# Collaborative case-handling arm for hire

**Who needs it**
- A rental firm hires out arms to packers and small warehouses, for weeks at a time.
- Units are moved often, knocked, and set up by new hands. The firm repairs them overnight in its own workshop.

**What it is**
A six-axis collaborative robot arm on its own floor stand, with a camera at the wrist and a vacuum gripper. It picks up closed cases and stacks them.

**Targets**
- Payload 12 kg at the tool flange, tooling included; reach 1,300 mm.
- 120°/s at base and shoulder, 180°/s at the other axes.
- First and last axis turn at least ±240°, the others ±140°.
- Arm without stand: at most 40 kg, for two people to lift.
- Cases up to 340 × 220 × 130 mm and 3 kg. The camera must see the next place while a case is held.
- A place on the stand, within reach, where a case settles square by itself.
- The arm's foot is 1.0 to 1.2 m above the floor. Floor plate within 450 mm square, anchored to concrete.
- Whatever sticks out from the stand bears a 300 N downward lean.
- Without power every joint holds, and can be freed by hand. A stop never drops the case.
- One joint can be changed without opening the others.

**Environment and standards**
- Indoors, 0 to 50 °C, IP54.
- Stop functions to ISO 10218-1; certification is a separate project.

**Must fit**
- Tool flange ISO 9409-1-50-4-M6.
- Our control box: 48 V, 300 W typical, 10 A breaker, cut at an emergency stop. A separate 24 V, 1.5 A output stays on.

**Business**
- 1,000 a year, mid-priced. Cost matters, but repair time matters more.
- We are a robot builder with machining, sheet metal, welding, painting and electronics assembly. Suppliers cover castings, forgings, mouldings, gears and motors.

# The design

**1. What full stretch asks of the joints**

The payload loads the shoulder (J2) with 12 × 9.81 × 1.30 = 153 N m. The arm's own weight adds an estimated 130 N m, so J2 holds about 285 N m. The elbow (J3) sees a lever of 1,300 − 636 = 664 mm: 78 N m from the payload, about 118 with the forearm. At the first wrist joint the flange is √(106² + 113²) = 155 mm away, which makes 18 N m. Bent like this, the wrist sets the flange 1,349 mm out and adds 6 N m at J2 and J3. The demands fall steeply toward the hand.

The links are 636.1 and 557.9 mm long. The longer one goes before J3, because equal links would raise J3's payload torque to 83 N m.

**2. Three joint sizes**

One size for all six joints would be simplest to stock. But the large motor weighs 1.20 kg and the small one 0.20, so three large motors at the wrist add 3 kg, or 3 × 9.81 × 1.2 = 35 N m at J2. Six separate sizes would split 1,000 arms into six short runs. Three sizes give 2,000 large, 1,000 medium and 3,000 small joints a year.

**3. A hollow drive without backlash**

A planetary gear with 3 arcminutes of play lets the hand wander 1.1 mm at 1,300 mm. I take strain wave gears with built-in crossed roller bearings. The outer spline is the output, so a 120:1 gear gives 121:1.

| | Large | Medium | Small |
|---|---|---|---|
| Gear size, ratio | 32, 121:1 | 25, 101:1 | 17, 101:1 |
| Motor × ratio, before losses | 472 N m | 202 N m | 61 N m |
| Gear limit, mean / peak | 216 / 353 N m | 108 / 157 N m | 39 / 54 N m |
| Motor speed at full joint speed | 2,420 rpm | 3,030 rpm | 3,030 rpm |

Before losses, the gears set the limit. With the full payload J2 exceeds its mean limit near full stretch, and J3 wherever forearm and wrist reach out level. Both stay under their peak, so the controller limits the time there. A size larger would add weight to every hire for poses that are rarely held.

**4. Holding without power**

A spring-set friction brake needs a coil that lifts its whole clamping force. For 4.9 N m that is 370 N (2 linings × 0.35 × 370 N × 19 mm). Instead, a spring of under 2 N lifts a pin into a four-toothed ratchet on the motor shaft, and a solenoid holds the pin down on 0.17² × 50 = 1.4 W. The ratchet is the middle plate of a slip clutch, so a stop at speed slips at 4.9 × 121 = 593 N m, twice J2's load. That is above the gear's repeated peak of 353, but under the 686 that gears of this size and ratio typically bear in rare sudden stops. With the cap off, a finger on the solenoid's rod frees the joint.

**5. Links that pass each other**

Upper arm and forearm run in planes 131.7 mm apart. Near the elbow this leaves 131.7 − 59 − 43.5 = 29 mm between the bare surfaces. The upper arm is an A356 casting with a 111 mm waist and a 4.5 mm wall; even the 593 N m at which J2's brake slips give only 15 MPa there. The forearm is 6061 tube, 80 mm at its waist, with 13 MPa there when J3's brake slips. Stiffness and making set these walls, not strength.

**6. Seams for overnight repair**

Axial screws from inside can't be reached once a joint is closed, and outside they need ears that catch. So a ring is screwed to one link, the next link's spigot enters it, and radial screws clamp the two: sixteen M5 on large seams, sixteen M4 on medium, eight M4 at the wrist. Two dowels clock each of these seams; the forearm's ends have sixteen M4 and no dowels. At the large joint outputs the dowels are 8 mm thick on a 39 mm radius and would bear 593 / (2 × 0.039) = 7.6 kN each without any grip, or 190 MPa on the ring's 5 mm ledge, under its yield of 276. A rubber band covers the screws.

**7. Wires through turning joints**

Slip rings wear and would have to pass both the bus and the camera's data. With limited travel, loose fine-stranded wires can twist inside a tube: 23 mm bore in the large and medium joints, 13 mm in the small. They are tied at one end and gripped by a grommet at the other. Each joint and each arm has its own lengths with plugs, so a joint comes off with its own wiring and no turning tube has to be threaded anew.

**8. Seeing past a held case**

With the gripper straight under the flange, a 340 mm case reaches 170 mm out and covers a camera 71 mm from the axis. I move the gripper instead. An aluminium bracket puts it 268 mm along and 70 mm aside, and the camera looks through a window in the bracket. The case's edge then stays 268 − 170 − 71 = 27 mm clear of the lens axis. The price is a 277 mm lever on the last joint: 8 N m from a 3 kg case alone. The gripper's plug passes under the bracket's wall, with its top 26 + 7.5 − 6.5 = 27 mm below the flange. So the wall is 25 mm high: at 27 mm it would leave the plug no clearance.

Four 40 mm cups at 0.8 bar pull 4 × π × 0.02² × 80,000 = 402 N against 29 N of case. The gripper's cable runs outside the arm to the 24 V output, because a supply taken from the 48 V would drop the case at an emergency stop.

**9. A stand that stays still**

The column is 150 mm square steel tube with an 8 mm wall. At 353 N m its top tilts by 0.12 mrad, 0.16 mm at full reach; a 100 mm tube of the same wall would give over three times that. The give of foot plate and anchors has still to be added.

A 40 × 80 × 3 tube carries a polished stainless tray, tilted 45° with one corner lowest. A case slides along a lip into that corner as long as friction stays under 0.41. A 300 N lean on the tray's outer edge puts 300 × 0.80 = 240 N m on the tube, or 18 MPa.

**Making**
- Joint housings, base, upper arm and elbow: gravity die cast A356, machined at the fits. Sand cores form the hollows, except in the open base.
- Rings, flanges, carriers and tubes: turned aluminium.
- Motor shafts: turned 42CrMo4 with ground seats.
- Caps and camera covers: injection moulded. Bands and cap gaskets: compression moulded rubber.
- Stand and bracket: laser-cut plate, sawn tube and rolled strip, welded and powder coated, except for the stand's bare tray and top plate.
- Bought: gears, motors, bearings, solenoids, camera module, gripper with changer.

**Assembly and service**
1. Build each joint on the bench: stator, shaft, gear, output, brake, encoders, carrier, boards. Test it there.
2. Bolt the base to the stand on two dowels.
3. Build upward seam by seam: ring, spigot, radial screws, band. In base and elbow, mate the plugs as the parts come together.
4. Add end module and camera, plug the harnesses in, then close the caps.
5. Add bracket, gripper and outer cable.

To change a joint, unplug it under the caps, open the seams on both sides, part any plugs inside them and lift off whatever it carries in one piece.

**Check against the brief**
- Payload and reach: met at the flange, about 291 of 353 N m at J2 and 124 of 157 at J3, by estimated masses. Time at full stretch is limited, and little torque is left there for acceleration.
- Speeds: geared for 120 and 180°/s; to be tested under load. Lifting 12 kg at full stretch takes 285 × 2.09 = 596 W at J2 before losses, over the breaker's 480 W, so the controller must slow or shorten such lifts.
- Travel: ±270° at the first and last axis, ±166° or more elsewhere, limited in software without hard stops. A joint freed by hand can thus overtwist its wires, so stops have to be added. With the gripper on, some wrist poses would strike the forearm, so the software bars these too. The outer cable's loops and the life of the twisting wires are to be tested.
- Arm mass: met, 33.3 of 40 kg.
- Cases: met for 3 kg, 15 N m at J4 before tooling, of its mean 39. The full 12 kg must not hang on the offset gripper: 12 × 9.81 × 0.50 = 59 N m, with the lever taken to the case's centre, would exceed J4's peak of 54. The cups would lift such a case all the same, so the controller judges each case's weight from the motor currents as it lifts, and sets down any that is clearly over 3 kg. How closely the currents show the weight is to be tested.
- View past a case: met straight down; toward the case it ends at about 7°.
- Settling square: to be tested with worn and dirty cases. The tray is 0.8 m from the column's axis, within reach, but the wrist poses that lay a case there are to be checked.
- Stand: met, foot of the arm at 1,100 mm, plate 400 mm square. Its four anchors are still to be sized.
- Lean: met in the side arm, with 18 of 235 MPa before its own weight; the tray's free corners are to be tested.
- Holding: met, as the brakes slip at 593, 253 and 66 N m, against 291 at J2, 124 at J3 and 18 plus the wrist's weight at J4. But a large joint can turn about 0.75° before a tooth catches, 17 mm at full reach, and a smaller one 0.9°. In all the hand can sink 30 mm; the buyer has yet to say if that will do.
- Freeing by hand: met, though a cap must come off first and someone must take the arm's weight.
- Stop keeps the case: the separate supply keeps the vacuum; whether the cups grip through a braked stop at full speed has to be worked out.
- Joint change: missed for J2, J4 and J5. Their harnesses end under a neighbour's cap, which must come off too, though the neighbour's drive stays closed. Each of the three needs two plug pairs inside its output seam, for bus and camera, as in base and elbow; the room for them has to be worked out, and may lengthen the neighbour's housing. A change has yet to be timed against one night.
- IP54, knocks, 0 to 50 °C and 300 W: to be tested.
- ISO 10218-1: two channels watch each joint; to be certified.
- Tool flange, with four M6 on a 50 mm circle, and the voltages of the control box: met.
- Cost: not costed.
- The model still lacks the joints' hard stops, and the plug pairs inside the output seams of J2, J4 and J5.

design.py (build123d, millimetres) builds the pieces and their assembly, and ends with product, the parts list, where each made piece names the folder of its shop programs. Its other words: bodies: what moves as one, the first standing still; joins: how the copies of a body hold; joints: a tree, each at 0 in the pose drawn; stops: copies that meet at the end of a range; couples: gears, screws, belts and cables; followers: pushed along until they touch; springs: their two ends; order: each copy with the way it comes from, and how far; show: about six seconds of the product at work; stands: false if it is held, hung or bolted down; mounted: what a wall, door or bench holds; yearly: how many are made in a year; spec: the ratings, loads, sizes and flows of such a product; drives: what moves each axis; tools: tool points with their payload; harnesses: wires and cables with their ends, holds and runs, cut to length; tolerances: datums, sizes and fits that matter, by piece. Part 1 of 4:

FILE: design.py
"""Six-axis collaborative arm (12 kg, 1300 mm) with wrist camera and vacuum gripper, on its pedestal."""
import functools
import math
from collections import defaultdict, namedtuple
from dataclasses import dataclass

from build123d import *


# ---------------------------------------------------------------- axes
SHOULDER_HEIGHT, UPPER_ARM, FOREARM, WRIST_OFFSET, FLANGE_REACH = 165.2, 636.1, 557.9, 156.3, 113.2
POSE = dict(J1=-9, J2=9, J3=-142.6, J4=-82, J5=86.5, J6=50)  # from the arm standing straight up
TRAVEL = dict(J1=270, J2=180, J3=166, J4=180, J5=180, J6=270)
PAYLOAD = 12

# ---------------------------------------------------------------- screws
PITCH = {2: 0.4, 2.5: 0.45, 3: 0.5, 4: 0.7, 5: 0.8, 6: 1, 8: 1.25, 10: 1.5}
CLEARANCE = {2.5: 2.9, 3: 3.4, 4: 4.5, 5: 5.5, 6: 6.6, 8: 9, 10: 11}
HEAD = {2: 3.8, 2.5: 4.5, 3: 5.5, 4: 7, 5: 8.5, 6: 10, 10: 16}
COUNTERBORE = {3: 6, 4: 7.5, 5: 9, 6: 10.5}
KEY = {2: 1.5, 2.5: 2, 3: 2.5, 4: 3, 5: 4, 6: 5, 10: 8}
SMALL_KEY = {3: 2, 4: 2.5, 5: 3, 6: 4}
BUTTON_HEAD = {6: 10.5}
WASHER = 1.6  # ISO 7089, M6 and M8
SLIP, CLOSE, BOND, PRESS = 0.025, 0.005, 0.03, 0.005  # a side: play of a pilot and of a close fit, glue line, grip of a bearing
LEAD_IN, EDGE_BREAK, SEAT_CORNER = 0.4, 0.5, 2.5
Screws = namedtuple("Screws", "m length count radius z")  # radius and z of the face under the head
Dowels = namedtuple("Dowels", "d length radius angle")  # a pair, opposite each other
Snap = namedtuple("Snap", "groove edge thick")  # a snap ring without lugs: radius of its groove and of its free edge
DOWEL_GRIP, DOWEL_PLAY = -0.02, 0.03  # the reamers are so much off size
SLOT_PLAY, DOWEL_SLOT = 0.07, 0.8  # a slot is so much wider than its dowel, and so much longer than it is wide
CLOCK_PIN, CLOCK_DEPTH, CLOCK_ANGLE = 3, 4, 105  # one pin clocks each seam ring on its link


# ---------------------------------------------------------------- joint modules
@dataclass(frozen=True)
class Rear:
    """Brake, encoders and boards behind the motor. Shoulder and elbow share one size."""
    name: str
    shaft: float  # radius of the motor shaft's rear end
    tube: float  # outer radius of the through tube
    post_r: float
    posts: tuple  # angles of the carrier's legs from the branch
    stand_r: float
    stands: tuple  # angles of the encoder board's standoffs
    solenoid: float  # angle of the solenoid
    loop: float  # angle of the notch for the encoder lead
    flat: float  # the boards end here, at the cable way
    plug_way: float  # and here, where a plug passes
    bundle: float  # diameter of the bus
    tail: tuple  # number and outer radius of the bearing on the through tube
    pad: tuple  # x, y, width and length of the gap pad under the drive board
    circlip: tuple  # DIN 471: thickness, groove radius, height of the lugs
    stepped: tuple  # angles of the legs that are cut back under a socket's pins

    rim = property(lambda rear: rear.post_r + 3.5)
    journal = property(lambda rear: rear.tube - 0.5)
    bore = property(lambda rear: rear.tube - TUBE_WALL)


@dataclass(frozen=True)
class Module:
    """Z runs along the joint's axis from the seat of the seam ring to the cap, X along the branch."""
    name: str
    rear: Rear
    r: float
    length: float
    branch_x: float
    branch_z: float
    blend: float
    parting: tuple  # height of the housing's rim at the back, the sides and the branch
    cap_rim: tuple
    cap_edge: float
    ring: float  # bright part of the seam ring
    collar: float  # its whole height
    spigot: float
    flange_seat: float
    slot_play: float  # the seam ring's slots are so much wider than their dowels
    pocket: float  # width of the pocket round a radial screw; the screw draws its wall onto the flange
    seam: Screws
    radial: Screws
    output: Screws
    gear: Screws
    dowels: Dowels
    size: int
    ratio: int
    gear_r: float
    gear_length: float
    spline_r: float
    spline_width: float
    seal_width: float
    plate: float
    bearing: tuple  # number, bore radius, outer radius
    shaft_ring: Snap
    bore_ring: Snap
    stator_r: float
    rotor_r: float
    stack: float
    winding: float
    floor: float  # the brake stands on it
    lead: tuple  # x and y of the hole in the floor for the motor's leads, and its diameter
    rated: float
    peak: float
    speed: float
    slip: float  # N m at which the brake slips: through the gear twice what weight and payload ask, and under the gear's limit for a sudden stop
    wave_strip: float  # wave springs of this thickness give it

    mouth = property(lambda j: j.collar + 0.5)
    flange_top = property(lambda j: j.collar + 1)
    gear_top = property(lambda j: j.flange_top + j.gear_length)
    plate_top = property(lambda j: j.gear_top + j.plate)
    stack_foot = property(lambda j: j.plate_top + 1 + j.winding)
    stack_top = property(lambda j: j.stack_foot + j.stack)
    stator_top = property(lambda j: j.stack_top + j.winding)
    upper_bearing = property(lambda j: j.plate_top - 1.5 - BEARING_WIDTH)
    bearing_top = property(lambda j: j.upper_bearing + BEARING_WIDTH)
    lower_bearing = property(lambda j: j.flange_top - BEARING_WIDTH)
    pitch_r = property(lambda j: round(j.size * 1.27, 1))
    room = property(lambda j: j.r - HOUSING_WALL)
    own_posts = property(lambda j: j.room > j.rear.rim + 10)
    cap_m = property(lambda j: 4 if j.own_posts else 3)
    cap_post_r = property(lambda j: j.room - 4.5 if j.own_posts else j.rear.post_r)
    cap_post = property(lambda j: 70 if j.own_posts else 20 if j.rear is HEAVY else 10)
    cap_seat = property(lambda j: j.floor + j.cap_post + (0 if j.own_posts else DRIVE_Z + BOARD))
    bundle = property(lambda j: (HEAVY if j.own_posts else LIGHT).bundle)  # in the through tube: the bus thins at the elbow
    flange_seal = property(lambda j: round(j.pitch_r + 2))
    plate_seal = property(lambda j: j.gear.radius - j.gear.m - 1)


HOUSING_WALL, CAP_WALL, BAND, PILOT, BEARING_WIDTH, WAVE = 4, 2.2, 1.5, 2, 7, 1
GASKET, GASKET_SQUEEZE, GASKET_COVER, BAND_GRIP, FORE_GRIP = 3, 0.7, 1, 0.7, 0.45
GATE_POCKET = (1, 8, 4)  # depth, width and height in the edge of a cap
CORD, GROOVE_WIDTH, GROOVE_DEPTH = 1.5, 2, 1.15  # O-rings
SNAP_PLAY, SNAP_GAP, SNAP_LAND = 0.05, 5, 1.5  # at each side of a snap ring; between its ends; metal behind it
HEAVY = Rear("Heavy", shaft=16, tube=13, post_r=51, posts=(45, 135, 225, 315), stand_r=38, stands=(20, 160, 245), solenoid=90, loop=270, flat=42, plug_way=40.5, bundle=4.8,
             tail=(6705, 16), pad=(-19.3, 2, 8, 60), circlip=(1.5, 15.15, 5.2), stepped=(45,))
LIGHT = Rear("Light", shaft=11, tube=8, post_r=37, posts=(60, 180, 300), stand_r=31.5, stands=(30, 215, 330), solenoid=120, loop=250, flat=31, plug_way=29.5, bundle=3.4,
             tail=(6702, 10.5), pad=(2, 19.5, 12, 14), circlip=(1.2, 10.5, 4.2), stepped=(60,))
LARGE = Module("Large", HEAVY, r=75, length=200, branch_x=81, branch_z=101, blend=6, parting=(123, 162, 184), cap_rim=(144, 170, 187), cap_edge=11,
               ring=8, collar=18, spigot=56, flange_seat=3, rated=216, peak=353, speed=120,
               seam=Screws(6, 20, 8, 63, 11.5), radial=Screws(5, 16, 16, 64, 12.7), output=Screws(5, 30, 16, 50, 9), gear=Screws(5, 40, 12, 66, 35),
               dowels=Dowels(8, 16, 39, 11.25), size=32, ratio=120, gear_r=71, gear_length=42, spline_r=55, spline_width=12, seal_width=8, plate=6, bearing=(6809, 22.5, 29),
               stator_r=57.5, rotor_r=35, stack=26, winding=7, floor=116, lead=(45, -22, 8), slip=4.9, wave_strip=0.5,
               slot_play=0.11, pocket=13.5, shaft_ring=Snap(21.9, 24.2, 1.5), bore_ring=Snap(29.6, 27.3, 1.5))
MEDIUM = Module("Medium", HEAVY, r=59, length=162, branch_x=62, branch_z=83, blend=2.5, parting=(85, 121, 147), cap_rim=(103, 129, 150), cap_edge=10,
                ring=7, collar=15.5, spigot=45, flange_seat=2.5, rated=108, peak=157, speed=180,
                seam=Screws(4, 16, 8, 52, 10), radial=Screws(4, 16, 16, 53, 11), output=Screws(4, 25, 16, 38.5, 7.5), gear=Screws(4, 30, 12, 51, 32),
                dowels=Dowels(6, 14, 31, 5), size=25, ratio=100, gear_r=55, gear_length=34, spline_r=42.5, spline_width=10, seal_width=7, plate=5, bearing=(6807, 17.5, 23.5),
                stator_r=42.5, rotor_r=26, stack=22, winding=6, floor=98.5, lead=(33, -14, 8), slip=2.5, wave_strip=0.4,
                slot_play=0.11, pocket=12, shaft_ring=Snap(16.9, 19.2, 1.5), bore_ring=Snap(24.1, 21.8, 1.5))
SMALL = Module("Small", LIGHT, r=45, length=116, branch_x=48, branch_z=58, blend=2, parting=(57, 87, 106), cap_rim=(69, 93, 108), cap_edge=7,
               ring=3, collar=10, spigot=33, flange_seat=1.5, rated=39, peak=54, speed=180,
               seam=Screws(3, 12, 8, 39.5, 6.5), radial=Screws(4, 8, 8, 35, 6.6), output=Screws(3, 16, 16, 27, 5.5), gear=Screws(3, 25, 12, 37, 21),
               dowels=Dowels(3, 10, 30, 22.5), size=17, ratio=100, gear_r=40, gear_length=26.5, spline_r=30, spline_width=6.5, seal_width=4, plate=3.5, bearing=(6805, 12.5, 18.5),
               stator_r=30, rotor_r=18, stack=14, winding=3.5, floor=67, lead=(24, 5, 5.5), slip=0.65, wave_strip=0.2,
               slot_play=SLOT_PLAY, pocket=15, shaft_ring=Snap(12.1, 13.85, 1.2), bore_ring=Snap(19.1, 16.8, 1.5))

# Pin brake: radii count from the shaft's rear end, heights from the housing's floor.
SHIM, BRAKE_GAP, DISC, LINING, RATCHET = 1.5, 2.5, 1.5, 0.5, 2  # the clutch on the shaft, from its shoulder upward
RATCHET_Z, HUB_R, TOOTH_R, TOOTH, WEB_R, SHAFT_FLAT, NESTED = 3.5, 5.5, 9, 6, 7, 0.8, 3
CLUTCH_Z, CIRCLIP_Z = RATCHET_Z - LINING - DISC - BRAKE_GAP - SHIM, RATCHET_Z + RATCHET + LINING + DISC
CATCH_X, CATCH_Z, CATCH_PIN, CATCH_LENGTH, COLLAR_R, COLLAR, LIFT = 13, 0.5, 6, 10, 6, 2.5, 3
BLOCK_X, BLOCK_WIDTH, BLOCK_HEIGHT, BLOCK_SHOULDER, BLOCK_SCREW, ARCH, TOWER = (8, 25), 34, 18, 10, (20, 13.3), 19, 14
SOLENOID_R, SOLENOID_LENGTH, SOLENOID_NECK, SOLENOID_NOSE = 6.5, 20, 2.5, 4
SPRING_WIRE, SPRING_OUTER, SPRING_COILS, SPRING_FREE, SPRING_FITTED, SPRING_SEAT = 0.3, 3.6, 12, 18.5, 10, 1  # 1.6 N held down, 1 N set
BOARD, ENCODER_Z, CARRIER_Z, CARRIER_TOP, DRIVE_Z = 1.6, 16, 23.5, 28, 31.5
LEG, LEG_WALL, LEG_SCREW, LEG_SEAT, LEG_CORNER, TAIL_WIDTH, PAD_SQUEEZE = 22, 8.5, 5.5, 24.5, 6.5, 4, 0.5
MAGNET_R, TRACK_R, SENSOR, AIR_GAP, SET_ANGLE = 5.7, 2.4, 0.9, 0.5, 180  # each ring is set off its sensor with a feeler
MOTOR_MAGNET_Z, OUTPUT_MAGNET_Z = ENCODER_Z - SENSOR - AIR_GAP, ENCODER_Z + BOARD + SENSOR + AIR_GAP
MOTOR_HUB, OUTPUT_HUB, MOTOR_SET_Z, OUTPUT_SET_Z, SHAFT_END = 4.6, 3.6, 11.7, 21, 13.4
TUBE_WALL, BUSH, GROMMET = 1.5, 0.8, 5
# x, y and angle of the sockets on the boards
SOCKETS = {HEAVY: dict(bus_tube=(19, 30.5, 238), bus_branch=(26, 7, 0), motor=(21, -19.5, 0), brake=(-15, 44, 0), pair_tube=(27, -7.2, 180), pair_branch=(33.5, -7.2, 0)),
           LIGHT: dict(bus_tube=(3, 30.5, 270), bus_branch=(15, -12.5, 0), motor=(15, 12, 0), brake=(-27, 21.5, 30), pair_tube=(19.5, 0, 180), pair_branch=(26, 0, 0))}
TOOL_SOCKETS = {"Digital": (-4.5, 17, 15), "Camera": (19, -1, 60), "Free button": (11.4, 13.7, 150), "Camera buttons": (14.5, -12, 60), "Analogue": (-3, -25, 0),
                "Pair from the wrist": (21.5, 15.5, 0), "Pair to the camera": (21.5, 8.5, 180)}
PEG_AHEAD, PEG_PITCH, PLUG_REACH = 1.6, 7.7, 9.5
TIE_R, TIE_SLOT, TIE_BRIDGE = 2.7, (3.2, 1.6), 3  # from the edge of the drive board's middle hole
LANES, PAIR = ("bus", "pair"), 1.8  # two harnesses pass each joint: the bus, and the camera's pair of this diameter
PLUG_WAY = 14  # width of the notch in the boards through which a plug comes up from the branch

# ---------------------------------------------------------------- base and arms
BASE_R, BASE_TOP_R, BASE_RIM, BASE_WALL, BASE_HEIGHT = 99.5, 76, 13, 7, SHOULDER_HEIGHT - LARGE.branch_z
BASE_BOLTS, POCKET_R, POCKET_AT = Screws(10, 30, 4, 88, 16), 25, 102
BASE_DOWELS = Dowels(6, 20, 91, 36)
BASE_DECK, SOCKET_Z, SOCKET_FACE, SOCKET_BOSS = 16, 28, 98, 17
UPPER_TUBE = UPPER_ARM - LARGE.branch_x - MEDIUM.branch_x
FLARE = 3.5  # the shoulder ring narrows by this
UPPER_HEAD = UPPER_TUBE - MEDIUM.mouth
UPPER_ROWS = ((LARGE.r - FLARE, LARGE.mouth + EDGE_BREAK), (64, 60), (59, 105), (56.5, 160), (55.5, 260), (57, 390), (MEDIUM.r, UPPER_HEAD - EDGE_BREAK))
ARM_WALL, ARM_BOSS = 4.5, 10
ELBOW_DROP = LARGE.branch_x + LARGE.branch_z - MEDIUM.branch_z + SMALL.branch_x + SMALL.branch_z - WRIST_OFFSET
ELBOW_REACH, ELBOW_BORE = 70, 29
FORE_R, FORE_WAIST, FORE_BORE, FORE_BAND, FORE_RING = 43.5, 40, 36, 13, 6
FORE_SPIGOT = 30
FORE_TUBE = FOREARM - ELBOW_REACH - SMALL.branch_x - FORE_RING
FORE_SCREWS = Screws(4, 12, 16, FORE_R - BAND - 0.3, 7)
STRAP_WIDTH, STRAP, CABLE = 25, 1.2, 5.5
CLIP_HEIGHT, MOUNT_HEIGHT = 4.5, 4
STRAPS = {"Shoulder strap": (107, 59.9, 58, 70), "Upper strap": (405, 57, 57.6, 70),  # place, radii at both edges, angle of the cable
          "Elbow strap": (43, 42.9, 42.2, -60), "Wrist strap": (328, 40.8, 41.3, -60)}

# ---------------------------------------------------------------- end module and camera (Z up, from the seat of the seam ring)
END_LENGTH = FLANGE_REACH - SMALL.branch_z
LIGHT_TOP, LIGHT_WIDTH, LIGHT_BORE, END_FOOT, FLANGE_BOSS = -41, 5.5, 42, -48, -42
FLANGE_BOSS_R, TOOL_SEAL, TOOL_SEAL_Z, SEAL_LEAD = SMALL.spigot - 0.1, 63, -44.8, (0.5, 1.4)  # an O-ring in the end housing's bore, inside all the flange's screws
PIPE_ANGLES = range(45, 360, 45)  # the lit spots of the light ring
LIGHT_PIPE, PIPE_SLANT = 3, 35
END_SCREWS = Screws(3, 10, 8, 37, 3 - END_LENGTH)
TOOL_SCREWS, TOOL_PILOT, TOOL_RECESS = Screws(6, 14, 4, 25, 0), 31.5, 15.75  # ISO 9409-1-50-4-M6
PLUG_Z, PLUG_ANGLES, PORT_SEAT = -17, (225, 270), 43.5
FREE_BUTTON = 90
TOOL_POSTS, TOOL_POST_R, TOOL_POST, TOOL_BOARD_R, TOOL_BOARD_TURN = (60, 180, 300), 25, 8, 32, 30
TOOL_BOARD_Z = FLANGE_BOSS + TOOL_POST
CAMERA_X, CAMERA_R, CAMERA_FLAT, CAMERA_TOP, CAMERA_DOME, CAMERA_SEAM, BEZEL_Z, BEZEL, BEZEL_R = 71, 29, 27, -1, 8, -39, -99, 7, 28
CAMERA_BORE, CAMERA_WALL, CAMERA_POST_R, CAMERA_POST, CAMERA_SCREWS, CAMERA_WAY = 19, 2, 22.5, 25, (-12, -34), -23
CAMERA_FOOT, CAMERA_POSTS = BEZEL_Z + 2 * CAMERA_POST + BOARD, (45, 135, 225, 315)
SHELL_FLAT, SPIGOT_FLAT, SHELL_TOP, CAMERA_GASKET = 26.5, 24.2, CAMERA_SEAM - 1, 1.5
BUTTONS_Z, PANEL, PANEL_FOOT, PANEL_CORNER = (-9.5, -23.5), 18, -35, 5  # the buttons stand on a sunk panel that runs out over the dome
NECK, NECK_BLEND, SHELL_STEP, BEZEL_BACK = 36, 5.5, 6, (25.5, 34, 3)
CAMERA_SOCKETS = ((-4, 4), (5, 3))  # x and poles, for supply and for data
CAMERA_HOLE, CAMERA_SEAL, CAMERA_PINS_AT = 9, 10, ((6.5, -15), (-6.5, -31))
CAMERA_SLOT = 2.5  # the straight flanks of the camera head's dowel slot, long enough to finish and to probe
SCREW_SEAL, SCREW_SUNK, SEAL_WASHER = 5, 5.5, 1  # each camera screw has an O-ring in the seat and a bonded seal under its head

# ---------------------------------------------------------------- tooling (from the face of the tool flange)
BRACKET_PLATE, BRACKET_WALL, BRACKET_HEIGHT = 4, 2, 25
BRACKET_CORNERS = ((-40, -30, 36), (82, -53, 80), (165, -5, 120), (308, 14, 46), (308, 118, 46), (165, 106, 100), (90, 64, 80), (-40, 44, 36))  # x, y, radius
SLOT_AT, SLOT, TAIL_SCREW_AT = (180, 80), (52, 24), (6.5, -18)
GRIPPER_AT, SPACER, CHANGER, CHANGER_R = (268, 70), 22, 15, 35.5
GRIPPER_COVER, GRIPPER_SHELL, GRIPPER_WIDE, GRIPPER_NARROW, CUP_PITCH, FITTING, CUP, CUP_R = 15, 62, 100, 84, 42, 5, 16, 20
PILOT_HEIGHT, PILOT_STUB, TOOL_PIN = 4, 12, 6
CASE, CASE_AT, CASE_LID = (334, 212, 130), (272, 46), 52

# ---------------------------------------------------------------- pedestal
PEDESTAL, FOOT, FOOT_THICK, ANCHOR_PITCH = 1100, 400, 15, 330
COLUMN, COLUMN_WALL, COLUMN_CORNER, TOP_PLATE = 150, 8, 14, 14
DRAIN_PITCH = 110  # holes in the foot plate that let the wash before coating run out of the column
COLUMN_CAP, TOP_SCREWS = 15, Screws(10, 30, 4, 60, TOP_PLATE)
RAIL, RAIL_WALL, RAIL_CORNER, RAIL_Z, UPRIGHT_Y = (40, 80), 3, 6, PEDESTAL - 245, -752
END_PLATE, END_PLATE_BOLTS = (84, 102, 8), 62
TRAY_TILT, TRAY_Z, TRAY_PLATE, TRAY_STUDS = 45, PEDESTAL + 80, (110, 160, 8), (84, 124)
TRAY, TRAY_SHEET, TRAY_LIP, TRAY_CUT, TRAY_AT = 275, 2.5, 42, 130, (-17, -63)
TRAY_RELIEF, TRAY_CORNER = 6, 5


# ================================================================ features
Bore = namedtuple("Bore", "at d depth thread thread_depth pitch seat seat_depth sink reamed slot", defaults=(0, 0, 0, 0, 0, 0, False, 0))
FLIP = Rot(180, 0, 0)


def tapped(places, m, length, pitch=0):
    """Tapped holes; each place has its Z out of the metal."""
    pitch = pitch or PITCH[m]
    return [Bore(at, round(m - pitch + 0.001, 2 if m < 3 else 1), length + 1.6 * pitch, m, length, pitch) for at in places]


def clear(places, m, depth, sunk=0, cone=False):
    """Clearance holes, counterbored by sunk or countersunk."""
    return [Bore(at, CLEARANCE[m], depth, seat=COUNTERBORE[m] if sunk else 0, seat_depth=sunk, sink=2.24 * m * cone) for at in places]


def reamed(places, d, depth):
    return [Bore(at, d, depth, reamed=True) for at in places]


def slotted(places, d, depth, flank=DOWEL_SLOT, play=SLOT_PLAY):
    """Milled slots for dowels, along each place's X. They hold a pin across that way only, so that the pitch of a pair need not agree with theirs."""
    return [Bore(at, d + play, depth, slot=flank) for at in places]


def hole_and_slot(places, d, depth, flank=DOWEL_SLOT):
    """For two dowels that locate a piece without a pilot. The slot points at the hole."""
    first, second = places
    toward = Plane(second.position, x_dir=first.position - second.position, z_dir=Plane(second).z_dir)
    return reamed([first], d + DOWEL_PLAY, depth) + slotted([toward.location], d, depth, flank)


def circle(screws, z):
    """A screw circle that straddles the X axis."""
    return [Rot(0, 0, 360 / screws.count * (k + 0.5)) * Pos(screws.radius, 0, z) for k in range(screws.count)]


def around(angles, radius, z):
    return [Rot(0, 0, angle) * Pos(radius, 0, z) for angle in angles]


def pair(dowels, z):
    return around((dowels.angle, dowels.angle + 180), dowels.radius, z)


def outward(angles, radius, z):
    return [at * Rot(0, 90, 0) for at in around(angles, radius, z)]


def spokes(screws, radius, z=None):
    """Radial screws, which pass between the axial ones."""
    step = 360 / screws.count
    return outward([step * k + (45 - step) / 2 for k in range(screws.count)], radius, screws.z if z is None else z)


def chamfered(points):
    """A half section (r, z) or (r, z, chamfer), with its chamfers cut."""
    out = []
    for k, point in enumerate(points):
        here = Vector(*point[:2])
        sides = [Vector(*points[(k + way) % len(points)][:2]) for way in (-1, 1)]
        out += [here + (side - here).normalized() * point[2] for side in sides] if len(point) > 2 else [here]
    return [(p.X, p.Y) for k, p in enumerate(out) if (p - out[k - 1]).length > 1e-6]


def half_section(points):
    with BuildSketch(Plane.XZ) as sketch:
        Polygon(*chamfered(points), align=None)
    return sketch.sketch


def turned(*points, mode=Mode.ADD):
    return revolve(half_section(points), Axis.Z, mode=mode)


def ring(inner, outer, z0, z1, mode=Mode.ADD):
    return turned((inner, z0), (outer, z0), (outer, z1), (inner, z1), mode=mode)


@functools.cache
def bore_shape(bore):
    if bore.slot:
        with BuildPart() as cutter:
            with BuildSketch():
                SlotCenterToCenter(bore.slot, bore.d)
            extrude(amount=-bore.depth)
        return cutter.part.solid()
    r = bore.d / 2
    mouth, step = max((bore.thread / 2, bore.thread_depth), (bore.seat / 2, bore.seat_depth))
    points = [(0, -bore.depth - r * math.tan(math.radians(20))), (r, -bore.depth)]
    if bore.thread and bore.seat:
        points += [(r, -bore.thread_depth), (bore.thread / 2, -bore.thread_depth), (bore.thread / 2, -step), (mouth, -step), (mouth, 0)]
    elif mouth:
        points += [(r, -step), (mouth, -step), (mouth, 0)]
    else:
        points += [(r, r - bore.sink / 2), (bore.sink / 2, 0)] if bore.sink else [(r, 0)]
    with BuildPart() as cutter:
        turned(*points, (0, 0))
    return cutter.part.solid()


def drill(bores):
    add([bore.at * bore_shape(bore._replace(at=None)) for bore in bores], mode=Mode.SUBTRACT)


def rod(radius, length, at):
    return at * Solid.make_cylinder(radius, length)


def make_wave_ring(inner, outer, strip, gap, waves):
    """Drawn 0.1 into each of the two faces that it presses on."""
    rise = (gap + 0.2 - strip) / 2
    rims = [Edge.make_spline([Vector(r, 0, rise * (1 - math.cos(k * waves * math.pi / 24)) - 0.1).rotate(Axis.Z, 7.5 * k) for k in range(48)], periodic=True, parameters=list(range(49))) for r in (inner, outer)]
    with BuildPart() as spring:
        add(Solid.extrude(Face.make_surface_from_curves(*rims), (0, 0, strip)))
    return spring.part


def make_ring(inner, outer, z0, z1):
    with BuildPart() as piece:
        ring(inner, outer, z0, z1)
    return piece.part


# ================================================================ housings and caps
def branch(j):
    """The face of the housing's branch."""
    return Pos(j.branch_x, 0, j.branch_z) * Rot(0, 90, 0)


def tee(j, z0, z1):
    """The housing's skin: a barrel, and a branch of the same width that flows out of it."""
    def rail(angle, t):
        wrap = math.pi / 2 * math.sin(angle)
        rim = Vector(j.branch_x, j.r * math.sin(angle), j.branch_z + j.r * math.cos(angle))
        knee = Vector((j.r - rim.Y * math.sin(wrap)) / math.cos(wrap), rim.Y, rim.Z)
        saddle = Vector(j.r * math.cos(wrap), j.r * math.sin(wrap), j.branch_z + (j.r + j.blend) * math.cos(angle))
        return rim * (1 - t) ** 2 + knee * 2 * t * (1 - t) + saddle * t * t

    angles = [math.radians(45 + 5 * k) for k in range(72)]
    rows = [Wire([Edge.make_spline([rail(a, k / 6) for a in angles], periodic=True, parameters=list(range(73)))]) for k in range(7)]
    barrel = Solid.make_cylinder(j.r, z1 - z0, Plane((0, 0, z0), x_dir=(-1, 0, 0))).faces()
    side = barrel.filter_by(GeomType.CYLINDER)[0].make_holes([rows[-1]])
    return Solid(Shell(Face.sew_faces([side, *barrel.filter_by(GeomType.PLANE), *Shell.make_loft(rows).faces(), Face(rows[0])])[0]))


def arch(j, heights):
    return Edge.make_three_point_arc(*[(x, 0, z) for x, z in zip((-j.r, 0, j.r), heights)])


def under(j, heights):
    """All that lies under the arched rim with these heights."""
    arc = arch(j, heights)
    return Solid.make_cylinder(arc.radius, 6 * j.r, Plane(arc.arc_center - Vector(0, 3 * j.r, 0), x_dir=(0, 0, -1), z_dir=(0, 1, 0)))


def housing_bores(j):
    """Half sections of the rooms for gear and motor, and for brake and boards."""
    gear, stator, coil, web, roof = j.gear_r, j.stator_r, j.stator_r - 1.5, j.rear.shaft + WEB_R, j.stator_top + 1
    front = [(gear + LEAD_IN, j.mouth), (gear, j.mouth + 1), (gear, j.plate_top), (stator + LEAD_IN, j.plate_top), (stator, j.plate_top + LEAD_IN),
             (stator, j.stack_top), (coil, j.stack_top), (coil, roof), (web, roof), (web, j.floor)]
    back = [(web, j.floor), (j.room, j.floor), (j.room, j.length)]
    return front, back


def cable_pocket(j):
    """The cored hollow of the branch, round the walls of gear and motor."""
    with BuildPart() as pocket:
        add(rod(j.spigot - 3, j.branch_x, branch(j) * FLIP))
        Box(4 * j.r, 2 * round(j.cap_post_r * math.sin(math.radians(j.rear.posts[0])) - 5), 4 * j.length, mode=Mode.INTERSECT)
        shelf = j.plate_top + 3 * j.gear.m
        turned((0, 0), (j.gear_r + 3.5, 0), (j.gear_r + 3.5, shelf), (j.stator_r + 4.5, shelf + 2), (j.stator_r + 4.5, j.length), (0, j.length), mode=Mode.SUBTRACT)
    return pocket.part


def clock_place(j):
    return around([CLOCK_ANGLE], j.seam.radius, 0)[0]


def seam_holes(j, face):
    return [*tapped([face * at for at in circle(j.seam, 0)], j.seam.m, j.seam.length - j.seam.z + 1.6 * PITCH[j.seam.m]),
            *reamed([face * clock_place(j)], CLOCK_PIN + DOWEL_PLAY, CLOCK_DEPTH + 0.5)]


def block_screws(x, z):
    return [Pos(x + BLOCK_SCREW[0], side * BLOCK_SCREW[1], z) for side in (-1, 1)]


def leg_screws(rear, z):
    """One in each leg of the carrier, on the side away from the branch."""
    return [Rot(0, 0, angle) * Pos(rear.post_r - 1, math.copysign(LEG_SCREW, 180 - angle), z) for angle in rear.posts]


def gear_holes(j):
    return tapped([at * FLIP for at in circle(j.gear, j.plate_top)], j.gear.m, j.gear.z + j.gear.length - j.plate_top + 1.6 * PITCH[j.gear.m])


def floor_holes(j):
    rear, brake = j.rear, Rot(0, 0, j.rear.solenoid)
    return [*tapped(leg_screws(rear, j.floor), 3, 8), *tapped(around(rear.posts, j.cap_post_r, j.floor) * j.own_posts, j.cap_m, 9),
            *tapped(around(rear.stands, rear.stand_r, j.floor), 3, 8 if rear is HEAVY else 5.5), *tapped([brake * at for at in block_screws(rear.shaft, j.floor)], 4, 8.5),
            Bore(brake * Pos(rear.shaft + CATCH_X, 0, j.floor), SPRING_OUTER + 0.2, SPRING_SEAT), Bore(Pos(*j.lead[:2], j.floor), j.lead[2], j.floor - j.stator_top)]


def make_housing(j):
    front, back = housing_bores(j)
    with BuildPart() as housing:
        add(tee(j, j.mouth, j.length))
        add(under(j, j.parting), mode=Mode.INTERSECT)
        ring(0, j.room - 0.5, j.plate_top, j.floor)
        turned((0, j.mouth), *front, *back[1:], (0, j.length), mode=Mode.SUBTRACT)
        add(cable_pocket(j), mode=Mode.SUBTRACT)
        add(branch(j) * pilot_recess(j), mode=Mode.SUBTRACT)
        drill(seam_holes(j, branch(j)) + gear_holes(j) + floor_holes(j))
    return housing.part


def pilot_recess(j):
    with BuildPart() as recess:
        turned((0, 0), (j.spigot + LEAD_IN, 0), (j.spigot, -LEAD_IN), (j.spigot, -PILOT - 0.5), (0, -PILOT - 0.5))
    return recess.part


def notch(radius, z, half_width, height, draft=3):
    """A drafted screw pocket that is open to the rim."""
    with BuildPart() as pocket:
        with BuildSketch(Plane.XY.offset(z)):
            with Locations((radius + 10, 0)):
                SlotCenterToCenter(20, 2 * half_width)
        extrude(amount=height, taper=-draft)
    return pocket.part


def cap_body(j, wall):
    """The cap's skin, or the room a wall inside it: drafted side, rounded edge, dished crown."""
    foot, top, edge = j.parting[0] - wall, j.length - wall, j.cap_edge - wall
    side, crown = j.r - GASKET_COVER - 0.7 - wall, j.r - j.cap_edge - 4 - wall / 4
    with BuildPart() as body:
        with BuildSketch(Plane.XZ):
            with BuildLine():
                Polyline((side - edge, top), (crown, top), (crown - 4, top - 1.5), (0, top - 1.5), (0, foot), (j.r - GASKET_COVER - wall, foot), (side, top - edge))
                RadiusArc((side, top - edge), (side - edge, top), -1.4 * edge)
            make_face()
        revolve(axis=Axis.Z)
        for angle in j.rear.posts:
            add(Rot(0, 0, angle) * notch(j.cap_post_r, j.cap_seat + (0 if wall else 2), HEAD[j.cap_m] / 2 + (2.55 if wall else 0.55), 20), mode=Mode.SUBTRACT)
    return body.part


def cap_foot(j):
    return tuple(z + GASKET - GASKET_SQUEEZE for z in j.parting)


def gate_place(j):
    """The top of the gate pocket's back, at the low end of the cap's edge."""
    depth, _, height = GATE_POCKET
    return Pos(GASKET_COVER + depth - j.r, 0, cap_foot(j)[0] + height)


def gate_pocket(j):
    """It keeps the gate's scar off the gasket. The inner half of the edge runs on behind it, and presses the gasket's foot."""
    with BuildPart() as pocket:
        with BuildSketch(Plane(gate_place(j))):
            RectangleRounded(30, GATE_POCKET[1], 0.5, align=(Align.MAX, Align.CENTER))
        extrude(amount=-30, taper=-4)
    return pocket.part


def make_cap(j):
    with BuildPart() as cap:
        add(cap_body(j, 0))
        add(cap_body(j, CAP_WALL), mode=Mode.SUBTRACT)
        add(under(j, cap_foot(j)), mode=Mode.SUBTRACT)
        add(gate_pocket(j), mode=Mode.SUBTRACT)
        add([rod(CLEARANCE[j.cap_m] / 2, 2, at) for at in around(j.rear.posts, j.cap_post_r, j.cap_seat)], mode=Mode.SUBTRACT)
    return cap.part


def gasket_foot(j):
    """The gasket is drawn free: the cap's edge squeezes its foot onto the housing, by 23% all round."""
    return tuple(z - GASKET_SQUEEZE for z in j.parting)


def make_cap_gasket(j):
    """A soft bumper round the cap's edge, 40 Shore A, with a foot beneath that edge."""
    with BuildPart() as gasket:
        ring(j.room + 0.5, j.r - 0.1, j.parting[0] - 5, j.length)
        add(under(j, j.cap_rim), mode=Mode.INTERSECT)
        add(under(j, gasket_foot(j)), mode=Mode.SUBTRACT)
        add(rod(j.r - GASKET_COVER, j.length, Pos(0, 0, j.parting[0] - 5)) - under(j, cap_foot(j)), mode=Mode.SUBTRACT)
    return gasket.part


def arm_dowels(j):
    return Dowels(6, 14, j.spigot - ARM_BOSS / 2, 22.5)


def dowel_seats(j, dowels, at=Pos()):
    """The holes in the end of a spigot. Their dowels reach through the ledge of the seam ring."""
    return reamed([at * p * FLIP for p in pair(dowels, j.flange_seat)], dowels.d + DOWEL_GRIP, dowels.length - PILOT - j.flange_seat + 0.3)


def clock_seat(j):
    return reamed([clock_place(j) * FLIP], CLOCK_PIN + DOWEL_GRIP, CLOCK_DEPTH)


def seam_ring_holes(j, dowels):
    return [*clear(circle(j.seam, j.collar), j.seam.m, j.collar + 0.5, j.collar - j.seam.z),
            *clear(spokes(j.radial, j.radial.radius), j.radial.m, j.radial.radius - j.spigot + 0.5),
            *slotted([at * FLIP for at in pair(dowels, -PILOT)], dowels.d, PILOT + j.flange_seat + 0.5, play=j.slot_play), *clock_seat(j)]


def flared(j, flare, z):
    return j.r - flare * z / j.mouth


def make_seam_ring(j, dowels, flare=0):
    """Its bore centres the spigot, so both dowels stand in radial slots. The fit is close, so that the radial screws draw the walls under them
    onto the spigot and clamp it. They are of class 12.9, tightened to 8 N m (M5), 4 N m (M4), and 3 N m at the wrist."""
    r, ledge = functools.partial(flared, j, flare), dowels.radius - dowels.d / 2 - 2
    with BuildPart() as seam:
        turned((ledge, -PILOT), (j.spigot - SLIP, -PILOT, LEAD_IN), (j.spigot - SLIP, 0), (j.r, 0, 0.3), (r(j.ring), j.ring, 0.3), (r(j.ring) - BAND, j.ring),
               (r(j.collar) - BAND, j.collar, 0.3), (j.spigot, j.collar, LEAD_IN), (j.spigot, j.flange_seat), (ledge, j.flange_seat))
        with BuildSketch(Plane.XY.offset(j.ring)):
            with PolarLocations(j.radial.radius + 10, j.radial.count, (45 - 360 / j.radial.count) / 2):
                RectangleRounded(20, j.pocket, SEAT_CORNER)
        extrude(amount=j.collar, mode=Mode.SUBTRACT)
        drill(seam_ring_holes(j, dowels))
    return seam.part


def make_band(j, flare=0):
    """Drawn free: it is stretched onto its ring, and then lies flush. It stays clear of the housing that turns."""
    low, high = (flared(j, flare, z) - BAND_GRIP for z in (j.ring, j.collar))
    with BuildPart() as band:
        turned((low - BAND, j.ring), (low, j.ring), (high, j.collar), (high - BAND, j.collar))
    return band.part


# ================================================================ drive train
def seal_groove(radius, z0):
    ring(radius - GROOVE_WIDTH / 2, radius + GROOVE_WIDTH / 2, z0, z0 + GROOVE_DEPTH, Mode.SUBTRACT)


def radial_threads(j, at=Pos()):
    return tapped([at * p for p in spokes(j.radial, j.spigot)], j.radial.m, j.spigot - j.radial.radius + j.radial.length + 1.6 * PITCH[j.radial.m])


def output_places(j, z):
    """The reducer's sixteen output screws lie between the radial ones."""
    return [Rot(0, 0, 180 / j.output.count * (j.radial.count == j.output.count)) * at for at in circle(j.output, z)]


def output_flange_holes(j):
    return [*clear([at * FLIP for at in output_places(j, j.flange_seat)], j.output.m, j.flange_top - j.flange_seat + 0.5, j.output.z - j.flange_seat),
            *dowel_seats(j, j.dowels), *radial_threads(j)]


def make_output_flange(j):
    """Its rim centres it on the ground outside of the circular spline."""
    seat, tube, floor, rim = j.bearing[2] + CLOSE, j.rear.journal, j.lower_bearing - WAVE, j.flange_top + PILOT
    with BuildPart() as flange:
        turned((tube, -1), (seat + 2, -1, 1), (seat + 2, j.flange_seat), (j.spigot - CLOSE, j.flange_seat, LEAD_IN), (j.spigot - CLOSE, rim),
               (j.spline_r + CLOSE, rim, 0.3), (j.spline_r + CLOSE, j.flange_top), (seat, j.flange_top, LEAD_IN), (seat, floor), (tube, floor, 0.3))
        seal_groove(j.flange_seal, j.flange_top - GROOVE_DEPTH)
        drill(output_flange_holes(j))
    return flange.part


def make_lip_seal(j):
    """It stands in the mouth of the housing, and its lip is drawn 0.2 into the circular spline that it runs on."""
    case, lip, top = j.gear_r + 0.1, j.spline_r - 0.2, j.seal_width
    with BuildPart() as seal:
        turned((lip + 0.8, 0), (case, 0), (case, top, 0.5), (case - 1.6, top), (case - 1.6, 1.4), (lip + 2.4, 1.4), (lip + 2, top - 0.3), (lip + 0.7, top - 0.3), (lip, top - 1.2))
    return seal.part


def make_through_tube(j):
    r, step, top = j.rear.tube, j.floor + OUTPUT_MAGNET_Z - 1, j.floor + CARRIER_TOP
    seat, tail, shoulder = j.rear.journal + 4 * PRESS, j.rear.journal - CLOSE, j.lower_bearing - WAVE
    with BuildPart() as tube:
        turned((j.rear.bore, -1, 0.3), (seat, -1, 0.3), (seat, shoulder), (r, shoulder), (r, step), (tail, step), (tail, top, 0.3), (j.rear.bore, top, 0.3))
    return tube.part


def make_tube_bush(rear):
    """It keeps the twisting wires off the tube's edge."""
    r = rear.bore + 0.02
    with BuildPart() as bush:
        turned((r - BUSH, -4, 0.3), (r, -4, 0.3), (r, 0), (rear.journal, 0), (rear.journal, BUSH), (r - BUSH, BUSH, 0.6))
    return bush.part


def grommet_holes(j):
    """The places and diameters of the holes for the bus and for the camera's pair."""
    return dict(bus=(-PAIR / 2 - 0.6, j.bundle), pair=(j.bundle / 2 + 0.6, PAIR))


def make_grommet(j):
    with BuildPart() as grommet:
        turned((0, 0), (j.rear.bore + 0.2, 0), (j.rear.bore + 0.2, GROMMET, 0.6), (0, GROMMET))
        add([rod(d / 2, GROMMET, Pos(0, y)) for y, d in grommet_holes(j).values()], mode=Mode.SUBTRACT)
    return grommet.part


def adapter_plate_holes(j):
    return clear([at * FLIP for at in circle(j.gear, j.gear_top)], j.gear.m, j.plate + 0.5)


def snap_grooves(j):
    """Foot and top of the grooves in shaft and adapter plate. With their rings the upper bearing holds the shaft both ways."""
    return ((j.bearing_top - SNAP_PLAY, j.bearing_top + j.shaft_ring.thick + SNAP_PLAY), (j.upper_bearing - j.bore_ring.thick - SNAP_PLAY, j.upper_bearing + SNAP_PLAY))


def make_snap_ring(snap):
    with BuildPart() as clip:
        ring(*sorted(snap[:2]), 0, snap.thick)
        with Locations((snap.groove, 0, 0)):
            Box(10, SNAP_GAP * (2 if snap.edge < snap.groove else 1), 10, mode=Mode.SUBTRACT)
    return clip.part


def make_adapter_plate(j):
    seat, foot = j.bearing[2] + BOND / 2, j.upper_bearing - j.bore_ring.thick - SNAP_LAND
    hub = min(seat + 4, j.pitch_r - 1.3)
    with BuildPart() as plate:
        turned((seat, foot, LEAD_IN), (hub, foot, 0.3), (hub, j.gear_top), (j.gear_r - CLOSE, j.gear_top, 0.3), (j.gear_r - CLOSE, j.plate_top, LEAD_IN),
               (seat - 2, j.plate_top), (seat - 2, j.bearing_top), (seat, j.bearing_top))
        ring(0, j.bore_ring.groove, *snap_grooves(j)[1], Mode.SUBTRACT)
        seal_groove(j.plate_seal, j.gear_top)
        drill(adapter_plate_holes(j))
    return plate.part


def ground_seats(j):
    """Radius, start and end of the lower journal, the wave generator's seat, the upper journal, and the seat of clutch and encoder ring."""
    journal = j.bearing[1] + PRESS
    return ((journal, j.lower_bearing, j.flange_top), (j.bearing[1] + 1 + 4 * PRESS, j.flange_top, j.flange_top + j.spline_width + 1),
            (journal, j.upper_bearing, j.stack_foot), (j.rear.shaft - CLOSE, j.floor + CLUTCH_Z, j.floor + SHAFT_END))


def make_motor_shaft(j, stock=0):
    (journal, _, _), (cam, _, cam_top), _, (rear, shoulder, end) = ((r + stock, foot, top) for r, foot, top in ground_seats(j))
    collar, rotor, bore, groove = j.bearing[1] + 1.8, j.bearing[1] - 0.5 - BOND, j.rear.tube + 0.5, j.floor + CIRCLIP_Z
    neck = min(rotor, j.rear.shaft + 2)
    hollow = [(bore, j.stack_top - 3), (j.bearing[1] - 4.5, j.stack_top - 8), (j.bearing[1] - 4.5, j.lower_bearing, 0.3)] if j is LARGE else [(bore, j.lower_bearing, 0.3)]
    with BuildPart() as shaft:
        turned((journal, j.lower_bearing, LEAD_IN), (journal, j.flange_top), (cam, j.flange_top, 0.3), (cam, cam_top), (collar, cam_top), (collar, j.upper_bearing),
               (journal, j.upper_bearing), (journal, j.stack_foot, 0.2), (rotor, j.stack_foot), (rotor, j.stack_top + 0.5), (neck, j.stack_top + 4.5),
               (neck, shoulder), (rear, shoulder), (rear, end, 0.3), (bore, end), *hollow)
        ring(j.rear.circlip[1], rear + 1, groove, groove + j.rear.circlip[0] + 0.1, Mode.SUBTRACT)
        ring(j.shaft_ring.groove, journal + 1, *snap_grooves(j)[0], Mode.SUBTRACT)
        with Locations(*[(side * (j.rear.shaft - SHAFT_FLAT + 5), 0, shoulder + SHIM + 10) for side in (-1, 1)]):
            Box(10, 40, 20, mode=Mode.SUBTRACT)
    return shaft.part


def make_wave_generator(j):
    """The cam in its thin ball bearing."""
    bore, r, z0, z1 = j.bearing[1] + 1, j.pitch_r - 0.8, j.flange_top + 1.5, j.flange_top + j.spline_width + 1
    race = j.size / 16
    with BuildPart() as generator:
        ring(bore, r, z0, z1)
        for z in (z0, z1 - race):
            ring(r - 4 * race, r - race, z, z + race, Mode.SUBTRACT)
    return generator.part


def make_flexspline(j):
    outer, inner, brim, rim = j.pitch_r - 0.1, j.pitch_r - 0.7, j.plate_seal - 1.5, j.gear_r - CLOSE
    with BuildPart() as hat:
        turned((inner, j.flange_top + 1.5), (outer, j.flange_top + 1.5), (outer, j.gear_top - 1.4, 0.8), (brim, j.gear_top - 1.4), (brim, j.gear_top - 3),
               (rim, j.gear_top - 3), (rim, j.gear_top), (brim, j.gear_top), (brim, j.gear_top - 0.8), (inner, j.gear_top - 0.8, 1.1))
        drill(clear(circle(j.gear, j.gear_top), j.gear.m, 4))
    return hat.part


def make_circular_spline(j):
    top = j.flange_top + j.spline_width
    with BuildPart() as spline:
        turned((j.pitch_r + 0.1, j.flange_top), (j.spline_r, j.flange_top, LEAD_IN), (j.spline_r, top), (j.pitch_r + 0.1, top))
        drill(clear(output_places(j, top), j.output.m, j.spline_width + 1))
    return spline.part


def inner_ring_holes(j):
    return tapped([at * FLIP for at in output_places(j, j.flange_top + j.spline_width)], j.output.m, 2 * j.output.m)


def raceway(j):
    """Radius, height and half diagonal of the crossed rollers."""
    return j.spline_r + 1.5, (j.gear.z + j.gear_top - 3) / 2, j.size / 8


def make_roller_inner_ring(j):
    r, z, roller = raceway(j)
    foot, top = j.flange_top + j.spline_width, j.gear_top - 4
    with BuildPart() as inner:
        turned((j.pitch_r + 1.2, foot), (r - 0.5, foot), (r - 0.5, z - roller + 0.5), (r, z - roller), (r + roller, z), (r, z + roller), (r - 0.5, z + roller - 0.5),
               (r - 0.5, top), (j.pitch_r + 1.2, top))
        drill(inner_ring_holes(j))
    return inner.part


def make_roller_outer_ring(j):
    r, z, roller = raceway(j)
    r, top = r + 0.05, j.gear_top - 3
    with BuildPart() as outer:
        turned((r, j.gear.z), (j.gear_r - CLOSE, j.gear.z), (j.gear_r - CLOSE, top), (r, top), (r, z + roller), (r + roller, z), (r, z - roller))
        drill(clear(circle(j.gear, top), j.gear.m, j.gear_length))
    return outer.part


def make_race(bore, outside, width, outer):
    rim, r, z, ball = outside if outer else bore, bore + 0.32 * (outside - bore) + 0.05 * outer, width / 2, width / 4
    with BuildPart() as race:
        turned((rim, 0), (r, 0), (r, z - ball), (r + ball, z), (r, z + ball), (r, width), (rim, width))
    return race.part


def make_ball_bearing(j, outer):
    return make_race(*j.bearing[1:], BEARING_WIDTH, outer)


def make_tail_bearing(rear, outer):
    return make_race(rear.journal, rear.tail[1], TAIL_WIDTH, outer)


def make_stator(j):
    """Twelve teeth, with the winding potted."""
    bore = j.rotor_r + 0.5
    with BuildPart() as stator:
        ring(bore, j.stator_r - BOND, j.stack_foot, j.stack_top)
        with BuildSketch(Plane.XY.offset(j.stack_foot)):
            with PolarLocations(bore, 12):
                Rectangle(2, 2)
        extrude(amount=j.stack, mode=Mode.SUBTRACT)
        turned((bore + 1.5, j.plate_top + 1, 1), (j.stator_r - 2, j.plate_top + 1, 1), (j.stator_r - 2, j.stator_top, 1), (bore + 1.5, j.stator_top, 1))
    return stator.part


def make_rotor(j):
    """Ten magnets on a steel yoke."""
    with BuildPart() as rotor:
        with BuildSketch(Plane.XY.offset(j.stack_foot)):
            Circle(j.rotor_r)
            Circle(j.bearing[1] - 0.5, mode=Mode.SUBTRACT)
            with PolarLocations(j.rotor_r, 10):
                Rectangle(4, 1.2, mode=Mode.SUBTRACT)
        extrude(amount=j.stack)
    return rotor.part


def make_o_ring(bore):
    with BuildPart() as seal:
        Torus((bore + CORD) / 2, CORD / 2)
    return seal.part


def make_wave_washer(j):
    return make_wave_ring(j.bearing[2] - 3, j.bearing[2] - 0.2, 0.2, WAVE, 6)


def hub_holes(rear, z):
    """For the set screw of an encoder ring. It points at the housing's low back."""
    return tapped(outward([SET_ANGLE], rear.shaft + MAGNET_R, z), 2, 10)


def make_motor_encoder_ring(rear):
    """Its magnet reaches in over the shaft's end, with room there to set the air gap."""
    with BuildPart() as hub:
        ring(rear.shaft - 2, rear.shaft + MAGNET_R, MOTOR_MAGNET_Z - MOTOR_HUB, MOTOR_MAGNET_Z)
        ring(0, rear.shaft, 0, SHAFT_END + 0.6, Mode.SUBTRACT)
        drill(hub_holes(rear, MOTOR_SET_Z))
    return hub.part


def make_output_encoder_ring(rear):
    with BuildPart() as hub:
        ring(rear.journal, rear.shaft + MAGNET_R, OUTPUT_MAGNET_Z, OUTPUT_MAGNET_Z + OUTPUT_HUB)
        drill(hub_holes(rear, OUTPUT_SET_Z))
    return hub.part


# ================================================================ brake
def make_brake_shim(rear):
    return make_ring(rear.shaft + 0.1, rear.shaft + HUB_R, 0, SHIM)

def make_wave_spring(j):
    """One of the springs that lie nested in the clutch."""
    return make_wave_ring(j.rear.shaft + 0.5, j.rear.shaft + 5, j.wave_strip, BRAKE_GAP - (NESTED - 1) * j.wave_strip, 3)


def make_friction_disc(rear):
    """The shaft's two flats drive it."""
    with BuildPart() as disc:
        with BuildSketch(mode=Mode.PRIVATE) as hole:
            Circle(rear.shaft + 0.1)
            Rectangle(2 * (rear.shaft - SHAFT_FLAT + 0.1), 4 * rear.shaft, mode=Mode.INTERSECT)
        with BuildSketch():
            Circle(rear.shaft + HUB_R)
            add(hole.sketch, mode=Mode.SUBTRACT)
        extrude(amount=DISC)
    return disc.part


def make_lining(rear):
    return make_ring(rear.shaft + 0.5, rear.shaft + HUB_R, 0, LINING)


def make_ratchet(rear):
    with BuildPart() as ratchet:
        with BuildSketch():
            Circle(rear.shaft + HUB_R)
            with PolarLocations(rear.shaft + TOOTH_R - 4, 4, 45):
                RectangleRounded(8, TOOTH, 0.8)
            Circle(rear.shaft + 0.1, mode=Mode.SUBTRACT)
        extrude(amount=RATCHET)
    return ratchet.part


def make_brake_spring():
    return make_ring(SPRING_OUTER / 2 - SPRING_WIRE, SPRING_OUTER / 2, 0, SPRING_FITTED)


SPRING_BORE = Bore(FLIP, SPRING_OUTER + 0.2, SPRING_FITTED - SPRING_SEAT - CATCH_Z)


def make_catch_pin(stock=0):
    """Its collar rises into the ratchet's path. The spring stands inside it."""
    r = CATCH_PIN / 2 - SLIP + stock
    with BuildPart() as pin:
        turned((0, 0), (COLLAR_R, 0, 0.2), (COLLAR_R, COLLAR, 0.2), (r, COLLAR), (r, CATCH_LENGTH, LEAD_IN), (0, CATCH_LENGTH))
        drill([SPRING_BORE])
    return pin.part


def block_section():
    """A bridge (y, z) over the catch pin's collar, which stops against its roof."""
    roof = CATCH_Z + COLLAR + LIFT
    half = [(ARCH / 2, roof), (ARCH / 2, 0), (BLOCK_WIDTH / 2, 0), (BLOCK_WIDTH / 2, BLOCK_SHOULDER), (TOWER / 2, BLOCK_SHOULDER, 1), (TOWER / 2, BLOCK_HEIGHT)]
    return chamfered(half + [(-y, *rest) for y, *rest in half[::-1]])


def solenoid_block_holes():
    top = Pos(CATCH_X, 0, BLOCK_HEIGHT)
    return [*reamed([top], CATCH_PIN, BLOCK_HEIGHT - LIFT - COLLAR), *tapped([top], 8, SOLENOID_NOSE + 0.3, 0.75), *clear(block_screws(0, BLOCK_SHOULDER), 4, BLOCK_SHOULDER + 0.5)]


def make_solenoid_block():
    with BuildPart() as block:
        with BuildSketch(Plane.YZ.offset(BLOCK_X[0])):
            Polygon(*block_section(), align=None)
        extrude(amount=BLOCK_X[1] - BLOCK_X[0], dir=(1, 0, 0))
        drill(solenoid_block_holes())
    return block.part


def make_solenoid():
    """Its thread and a lock nut set the catch clear of the ratchet with the plunger seated."""
    top, seat = SOLENOID_NECK + SOLENOID_LENGTH, SOLENOID_NECK + 5
    with BuildPart() as coil:
        turned((1.55, -SOLENOID_NOSE), (4, -SOLENOID_NOSE), (4, SOLENOID_NECK), (SOLENOID_R, SOLENOID_NECK), (SOLENOID_R, top, 0.5), (1.55, top),
               (1.55, seat + 10 + LIFT), (3.05, seat + 10 + LIFT), (3.05, seat), (1.55, seat))
    return coil.part


def make_plunger():
    """Its rod stands out at the top: with the cap off, a finger on it frees the joint without power."""
    tip, seat, top = CATCH_Z + CATCH_LENGTH - BLOCK_HEIGHT, SOLENOID_NECK + 5, SOLENOID_NECK + SOLENOID_LENGTH + 0.7
    with BuildPart() as plunger:
        turned((0, tip), (1.5, tip, 0.5), (1.5, seat), (3, seat), (3, seat + 10), (1.5, seat + 10), (1.5, top, 0.4), (0, top))
    return plunger.part


def make_circlip(rear):
    thick, groove, lug = rear.circlip
    with BuildPart() as clip:
        with BuildSketch():
            with Locations((-0.6, 0)):
                Circle(groove + 0.55 * lug)
            with Locations((groove, 0)):
                RectangleRounded(2 * lug - 1, 10, 1.5)
            Circle(groove, mode=Mode.SUBTRACT)
            with Locations((groove + lug / 2 - 0.4, 0)):
                Rectangle(2 * lug, 1.5, mode=Mode.SUBTRACT)
                with GridLocations(0, 5.6, 1, 2):
                    Circle(1, mode=Mode.SUBTRACT)
        extrude(amount=thick)
    return clip.part


# ================================================================ carrier and boards
def solenoid_way(rear):
    with BuildSketch() as slot:
        with Locations(*around([rear.solenoid], rear.shaft + CATCH_X + 20, 0)):
            SlotCenterToCenter(40, 2 * SOLENOID_R + 1.5)
    return slot.sketch


def carrier_outline(rear):
    """What the mill leaves of the turned cup: the plate and its legs."""
    plate = rear.rim - LEG_WALL - 3
    with BuildSketch() as outline:
        Circle(plate)
        with Locations(*around(rear.posts, rear.rim - 8, 0)):
            Rectangle(22, LEG)
        fillet([corner for corner in outline.vertices() if abs(math.hypot(corner.X, corner.Y) - plate) < 0.01 and abs(corner.Y) > 1], LEG_CORNER)
        add(solenoid_way(rear), mode=Mode.SUBTRACT)
    return outline.sketch


def carrier_holes(rear):
    return tapped(around(rear.posts, rear.post_r, DRIVE_Z), 3, 7.5) + clear(leg_screws(rear, DRIVE_Z), 3, DRIVE_Z + 0.3, DRIVE_Z - LEG_SEAT)


def make_carrier(rear):
    """It holds the through tube's rear bearing, the drive board and the cap's posts, and leads the board's heat into the housing."""
    wall, seat, lip = rear.rim - LEG_WALL, rear.tail[1] + BOND / 2, CARRIER_Z + TAIL_WIDTH
    with BuildPart() as carrier:
        turned((wall, 0, 0.3), (rear.rim, 0, LEAD_IN), (rear.rim, DRIVE_Z, 0.3), (wall, DRIVE_Z, 0.3), (wall, CARRIER_TOP), (seat - 1, CARRIER_TOP), (seat - 1, lip),
               (seat, lip), (seat, CARRIER_Z, 0.3), (wall, CARRIER_Z))
        extrude(carrier_outline(rear), DRIVE_Z, mode=Mode.INTERSECT)
        with Locations(*around(rear.stepped, rear.post_r, CARRIER_TOP)), Locations((0, LEG_SCREW)):
            Box(LEG, LEG / 2, DRIVE_Z, align=(Align.CENTER, Align.MIN, Align.MIN), mode=Mode.SUBTRACT)
        drill(carrier_holes(rear))
    return carrier.part


def make_gap_pad(rear):
    """Drawn free: the drive board presses it down with its ground plane, clear of all parts."""
    with BuildPart() as pad:
        with BuildSketch():
            RectangleRounded(*rear.pad[2:], 2)
        extrude(amount=DRIVE_Z - CARRIER_TOP + PAD_SQUEEZE)
    return pad.part


def board_outline(rear, hole, screws):
    """A disc with ways for the harness and the encoder lead."""
    with BuildSketch() as outline:
        Circle(rear.rim)
        Circle(hole, mode=Mode.SUBTRACT)
        with Locations((rear.flat + 15, 0)):
            Rectangle(30, 2 * rear.rim, mode=Mode.SUBTRACT)
        with Locations((rear.plug_way + 5, 0)):
            RectangleRounded(10, PLUG_WAY, 1, mode=Mode.SUBTRACT)
        with Locations(*around([rear.loop], rear.rim, 0)):
            RectangleRounded(16, 12, 2, mode=Mode.SUBTRACT)
        with Locations(*screws):
            Circle(1.6, mode=Mode.SUBTRACT)
    return outline.sketch


def tie_place(rear, lane):
    """The bridge at the drive board's middle hole to which a harness is tied, with X toward its plug."""
    x, y, angle = SOCKETS[rear][f"{lane}_tube"]
    wires = Vector(x, y) + Vector(PLUG_REACH, 0).rotate(Axis.Z, angle)
    return around([math.degrees(math.atan2(wires.Y, wires.X))], rear.bore + TIE_R, 0)[0]


def make_drive_board(rear):
    """It has holes for the pegs of its Micro-Fit sockets."""
    at = {name: Pos(x, y) * Rot(0, 0, angle) for name, (x, y, angle) in SOCKETS[rear].items()}
    pegs = [at[name] * Pos(PEG_AHEAD, y) for name in ("bus_tube", "bus_branch") for y in ((-PEG_PITCH / 2, PEG_PITCH / 2) if rear is HEAVY else (0,))]
    with BuildPart() as board:
        with BuildSketch():
            add(board_outline(rear, rear.bore, around(rear.posts, rear.post_r, 0)))
            add(solenoid_way(rear), mode=Mode.SUBTRACT)
            with Locations(*pegs, *[at["motor"]] * (rear is LIGHT)):
                Circle(1.5, mode=Mode.SUBTRACT)
            with Locations(*[tie_place(rear, lane) * Pos(0, side * (max(d, TIE_BRIDGE) + TIE_SLOT[1]) / 2) for lane, d in zip(LANES, (rear.bundle, PAIR)) for side in (-1, 1)]):
                SlotOverall(*TIE_SLOT, mode=Mode.SUBTRACT)
        extrude(amount=BOARD)
    return board.part


def make_encoder_board(rear):
    """Notches clear the solenoid block and the carrier's legs."""
    leg = math.sqrt((rear.rim - LEG_WALL) ** 2 - (LEG / 2 + 1) ** 2) - 0.6
    with BuildPart() as board:
        with BuildSketch():
            add(board_outline(rear, rear.tube + 0.8, around(rear.stands, rear.stand_r, 0)))
            with Locations(*around([rear.solenoid], rear.shaft + CATCH_X - SOLENOID_R + 19.4, 0)):
                RectangleRounded(40, TOWER + 2, 1.5, mode=Mode.SUBTRACT)
            with Locations(*around(rear.posts, leg + 10, 0)):
                RectangleRounded(20, LEG + 3, 1, mode=Mode.SUBTRACT)
        extrude(amount=BOARD)
    return board.part


def make_tool_board():
    with BuildPart() as board:
        with BuildSketch():
            Circle(TOOL_BOARD_R)
            with Locations(*around(TOOL_POSTS, TOOL_POST_R, 0)):
                Circle(1.6, mode=Mode.SUBTRACT)
        extrude(amount=BOARD)
    return board.part


# ================================================================ base and arms
SOCKET = Pos(0, SOCKET_FACE, SOCKET_Z) * Rot(-90, 0, 0)


def bolt_pockets(radius, floor):
    return [at * Solid.make_cone(radius, radius + 2, 75) for at in around((45, 135, 225, 315), POCKET_AT + 0.5, floor)]


def base_hollow(stock):
    top, deck, bore = BASE_HEIGHT + stock, BASE_HEIGHT - BASE_DECK, LARGE.spigot - 4
    with BuildPart() as hollow:
        turned((0, -stock), (BASE_R - BASE_WALL - 1 + stock * 0.045, -stock), (BASE_R - BASE_WALL - 1.5, BASE_RIM - 2), (BASE_TOP_R - 1, deck, 3), (bore + 0.6, deck), (bore, top), (0, top))
        add(bolt_pockets(POCKET_R + 6, -4), mode=Mode.SUBTRACT)
    return hollow.part
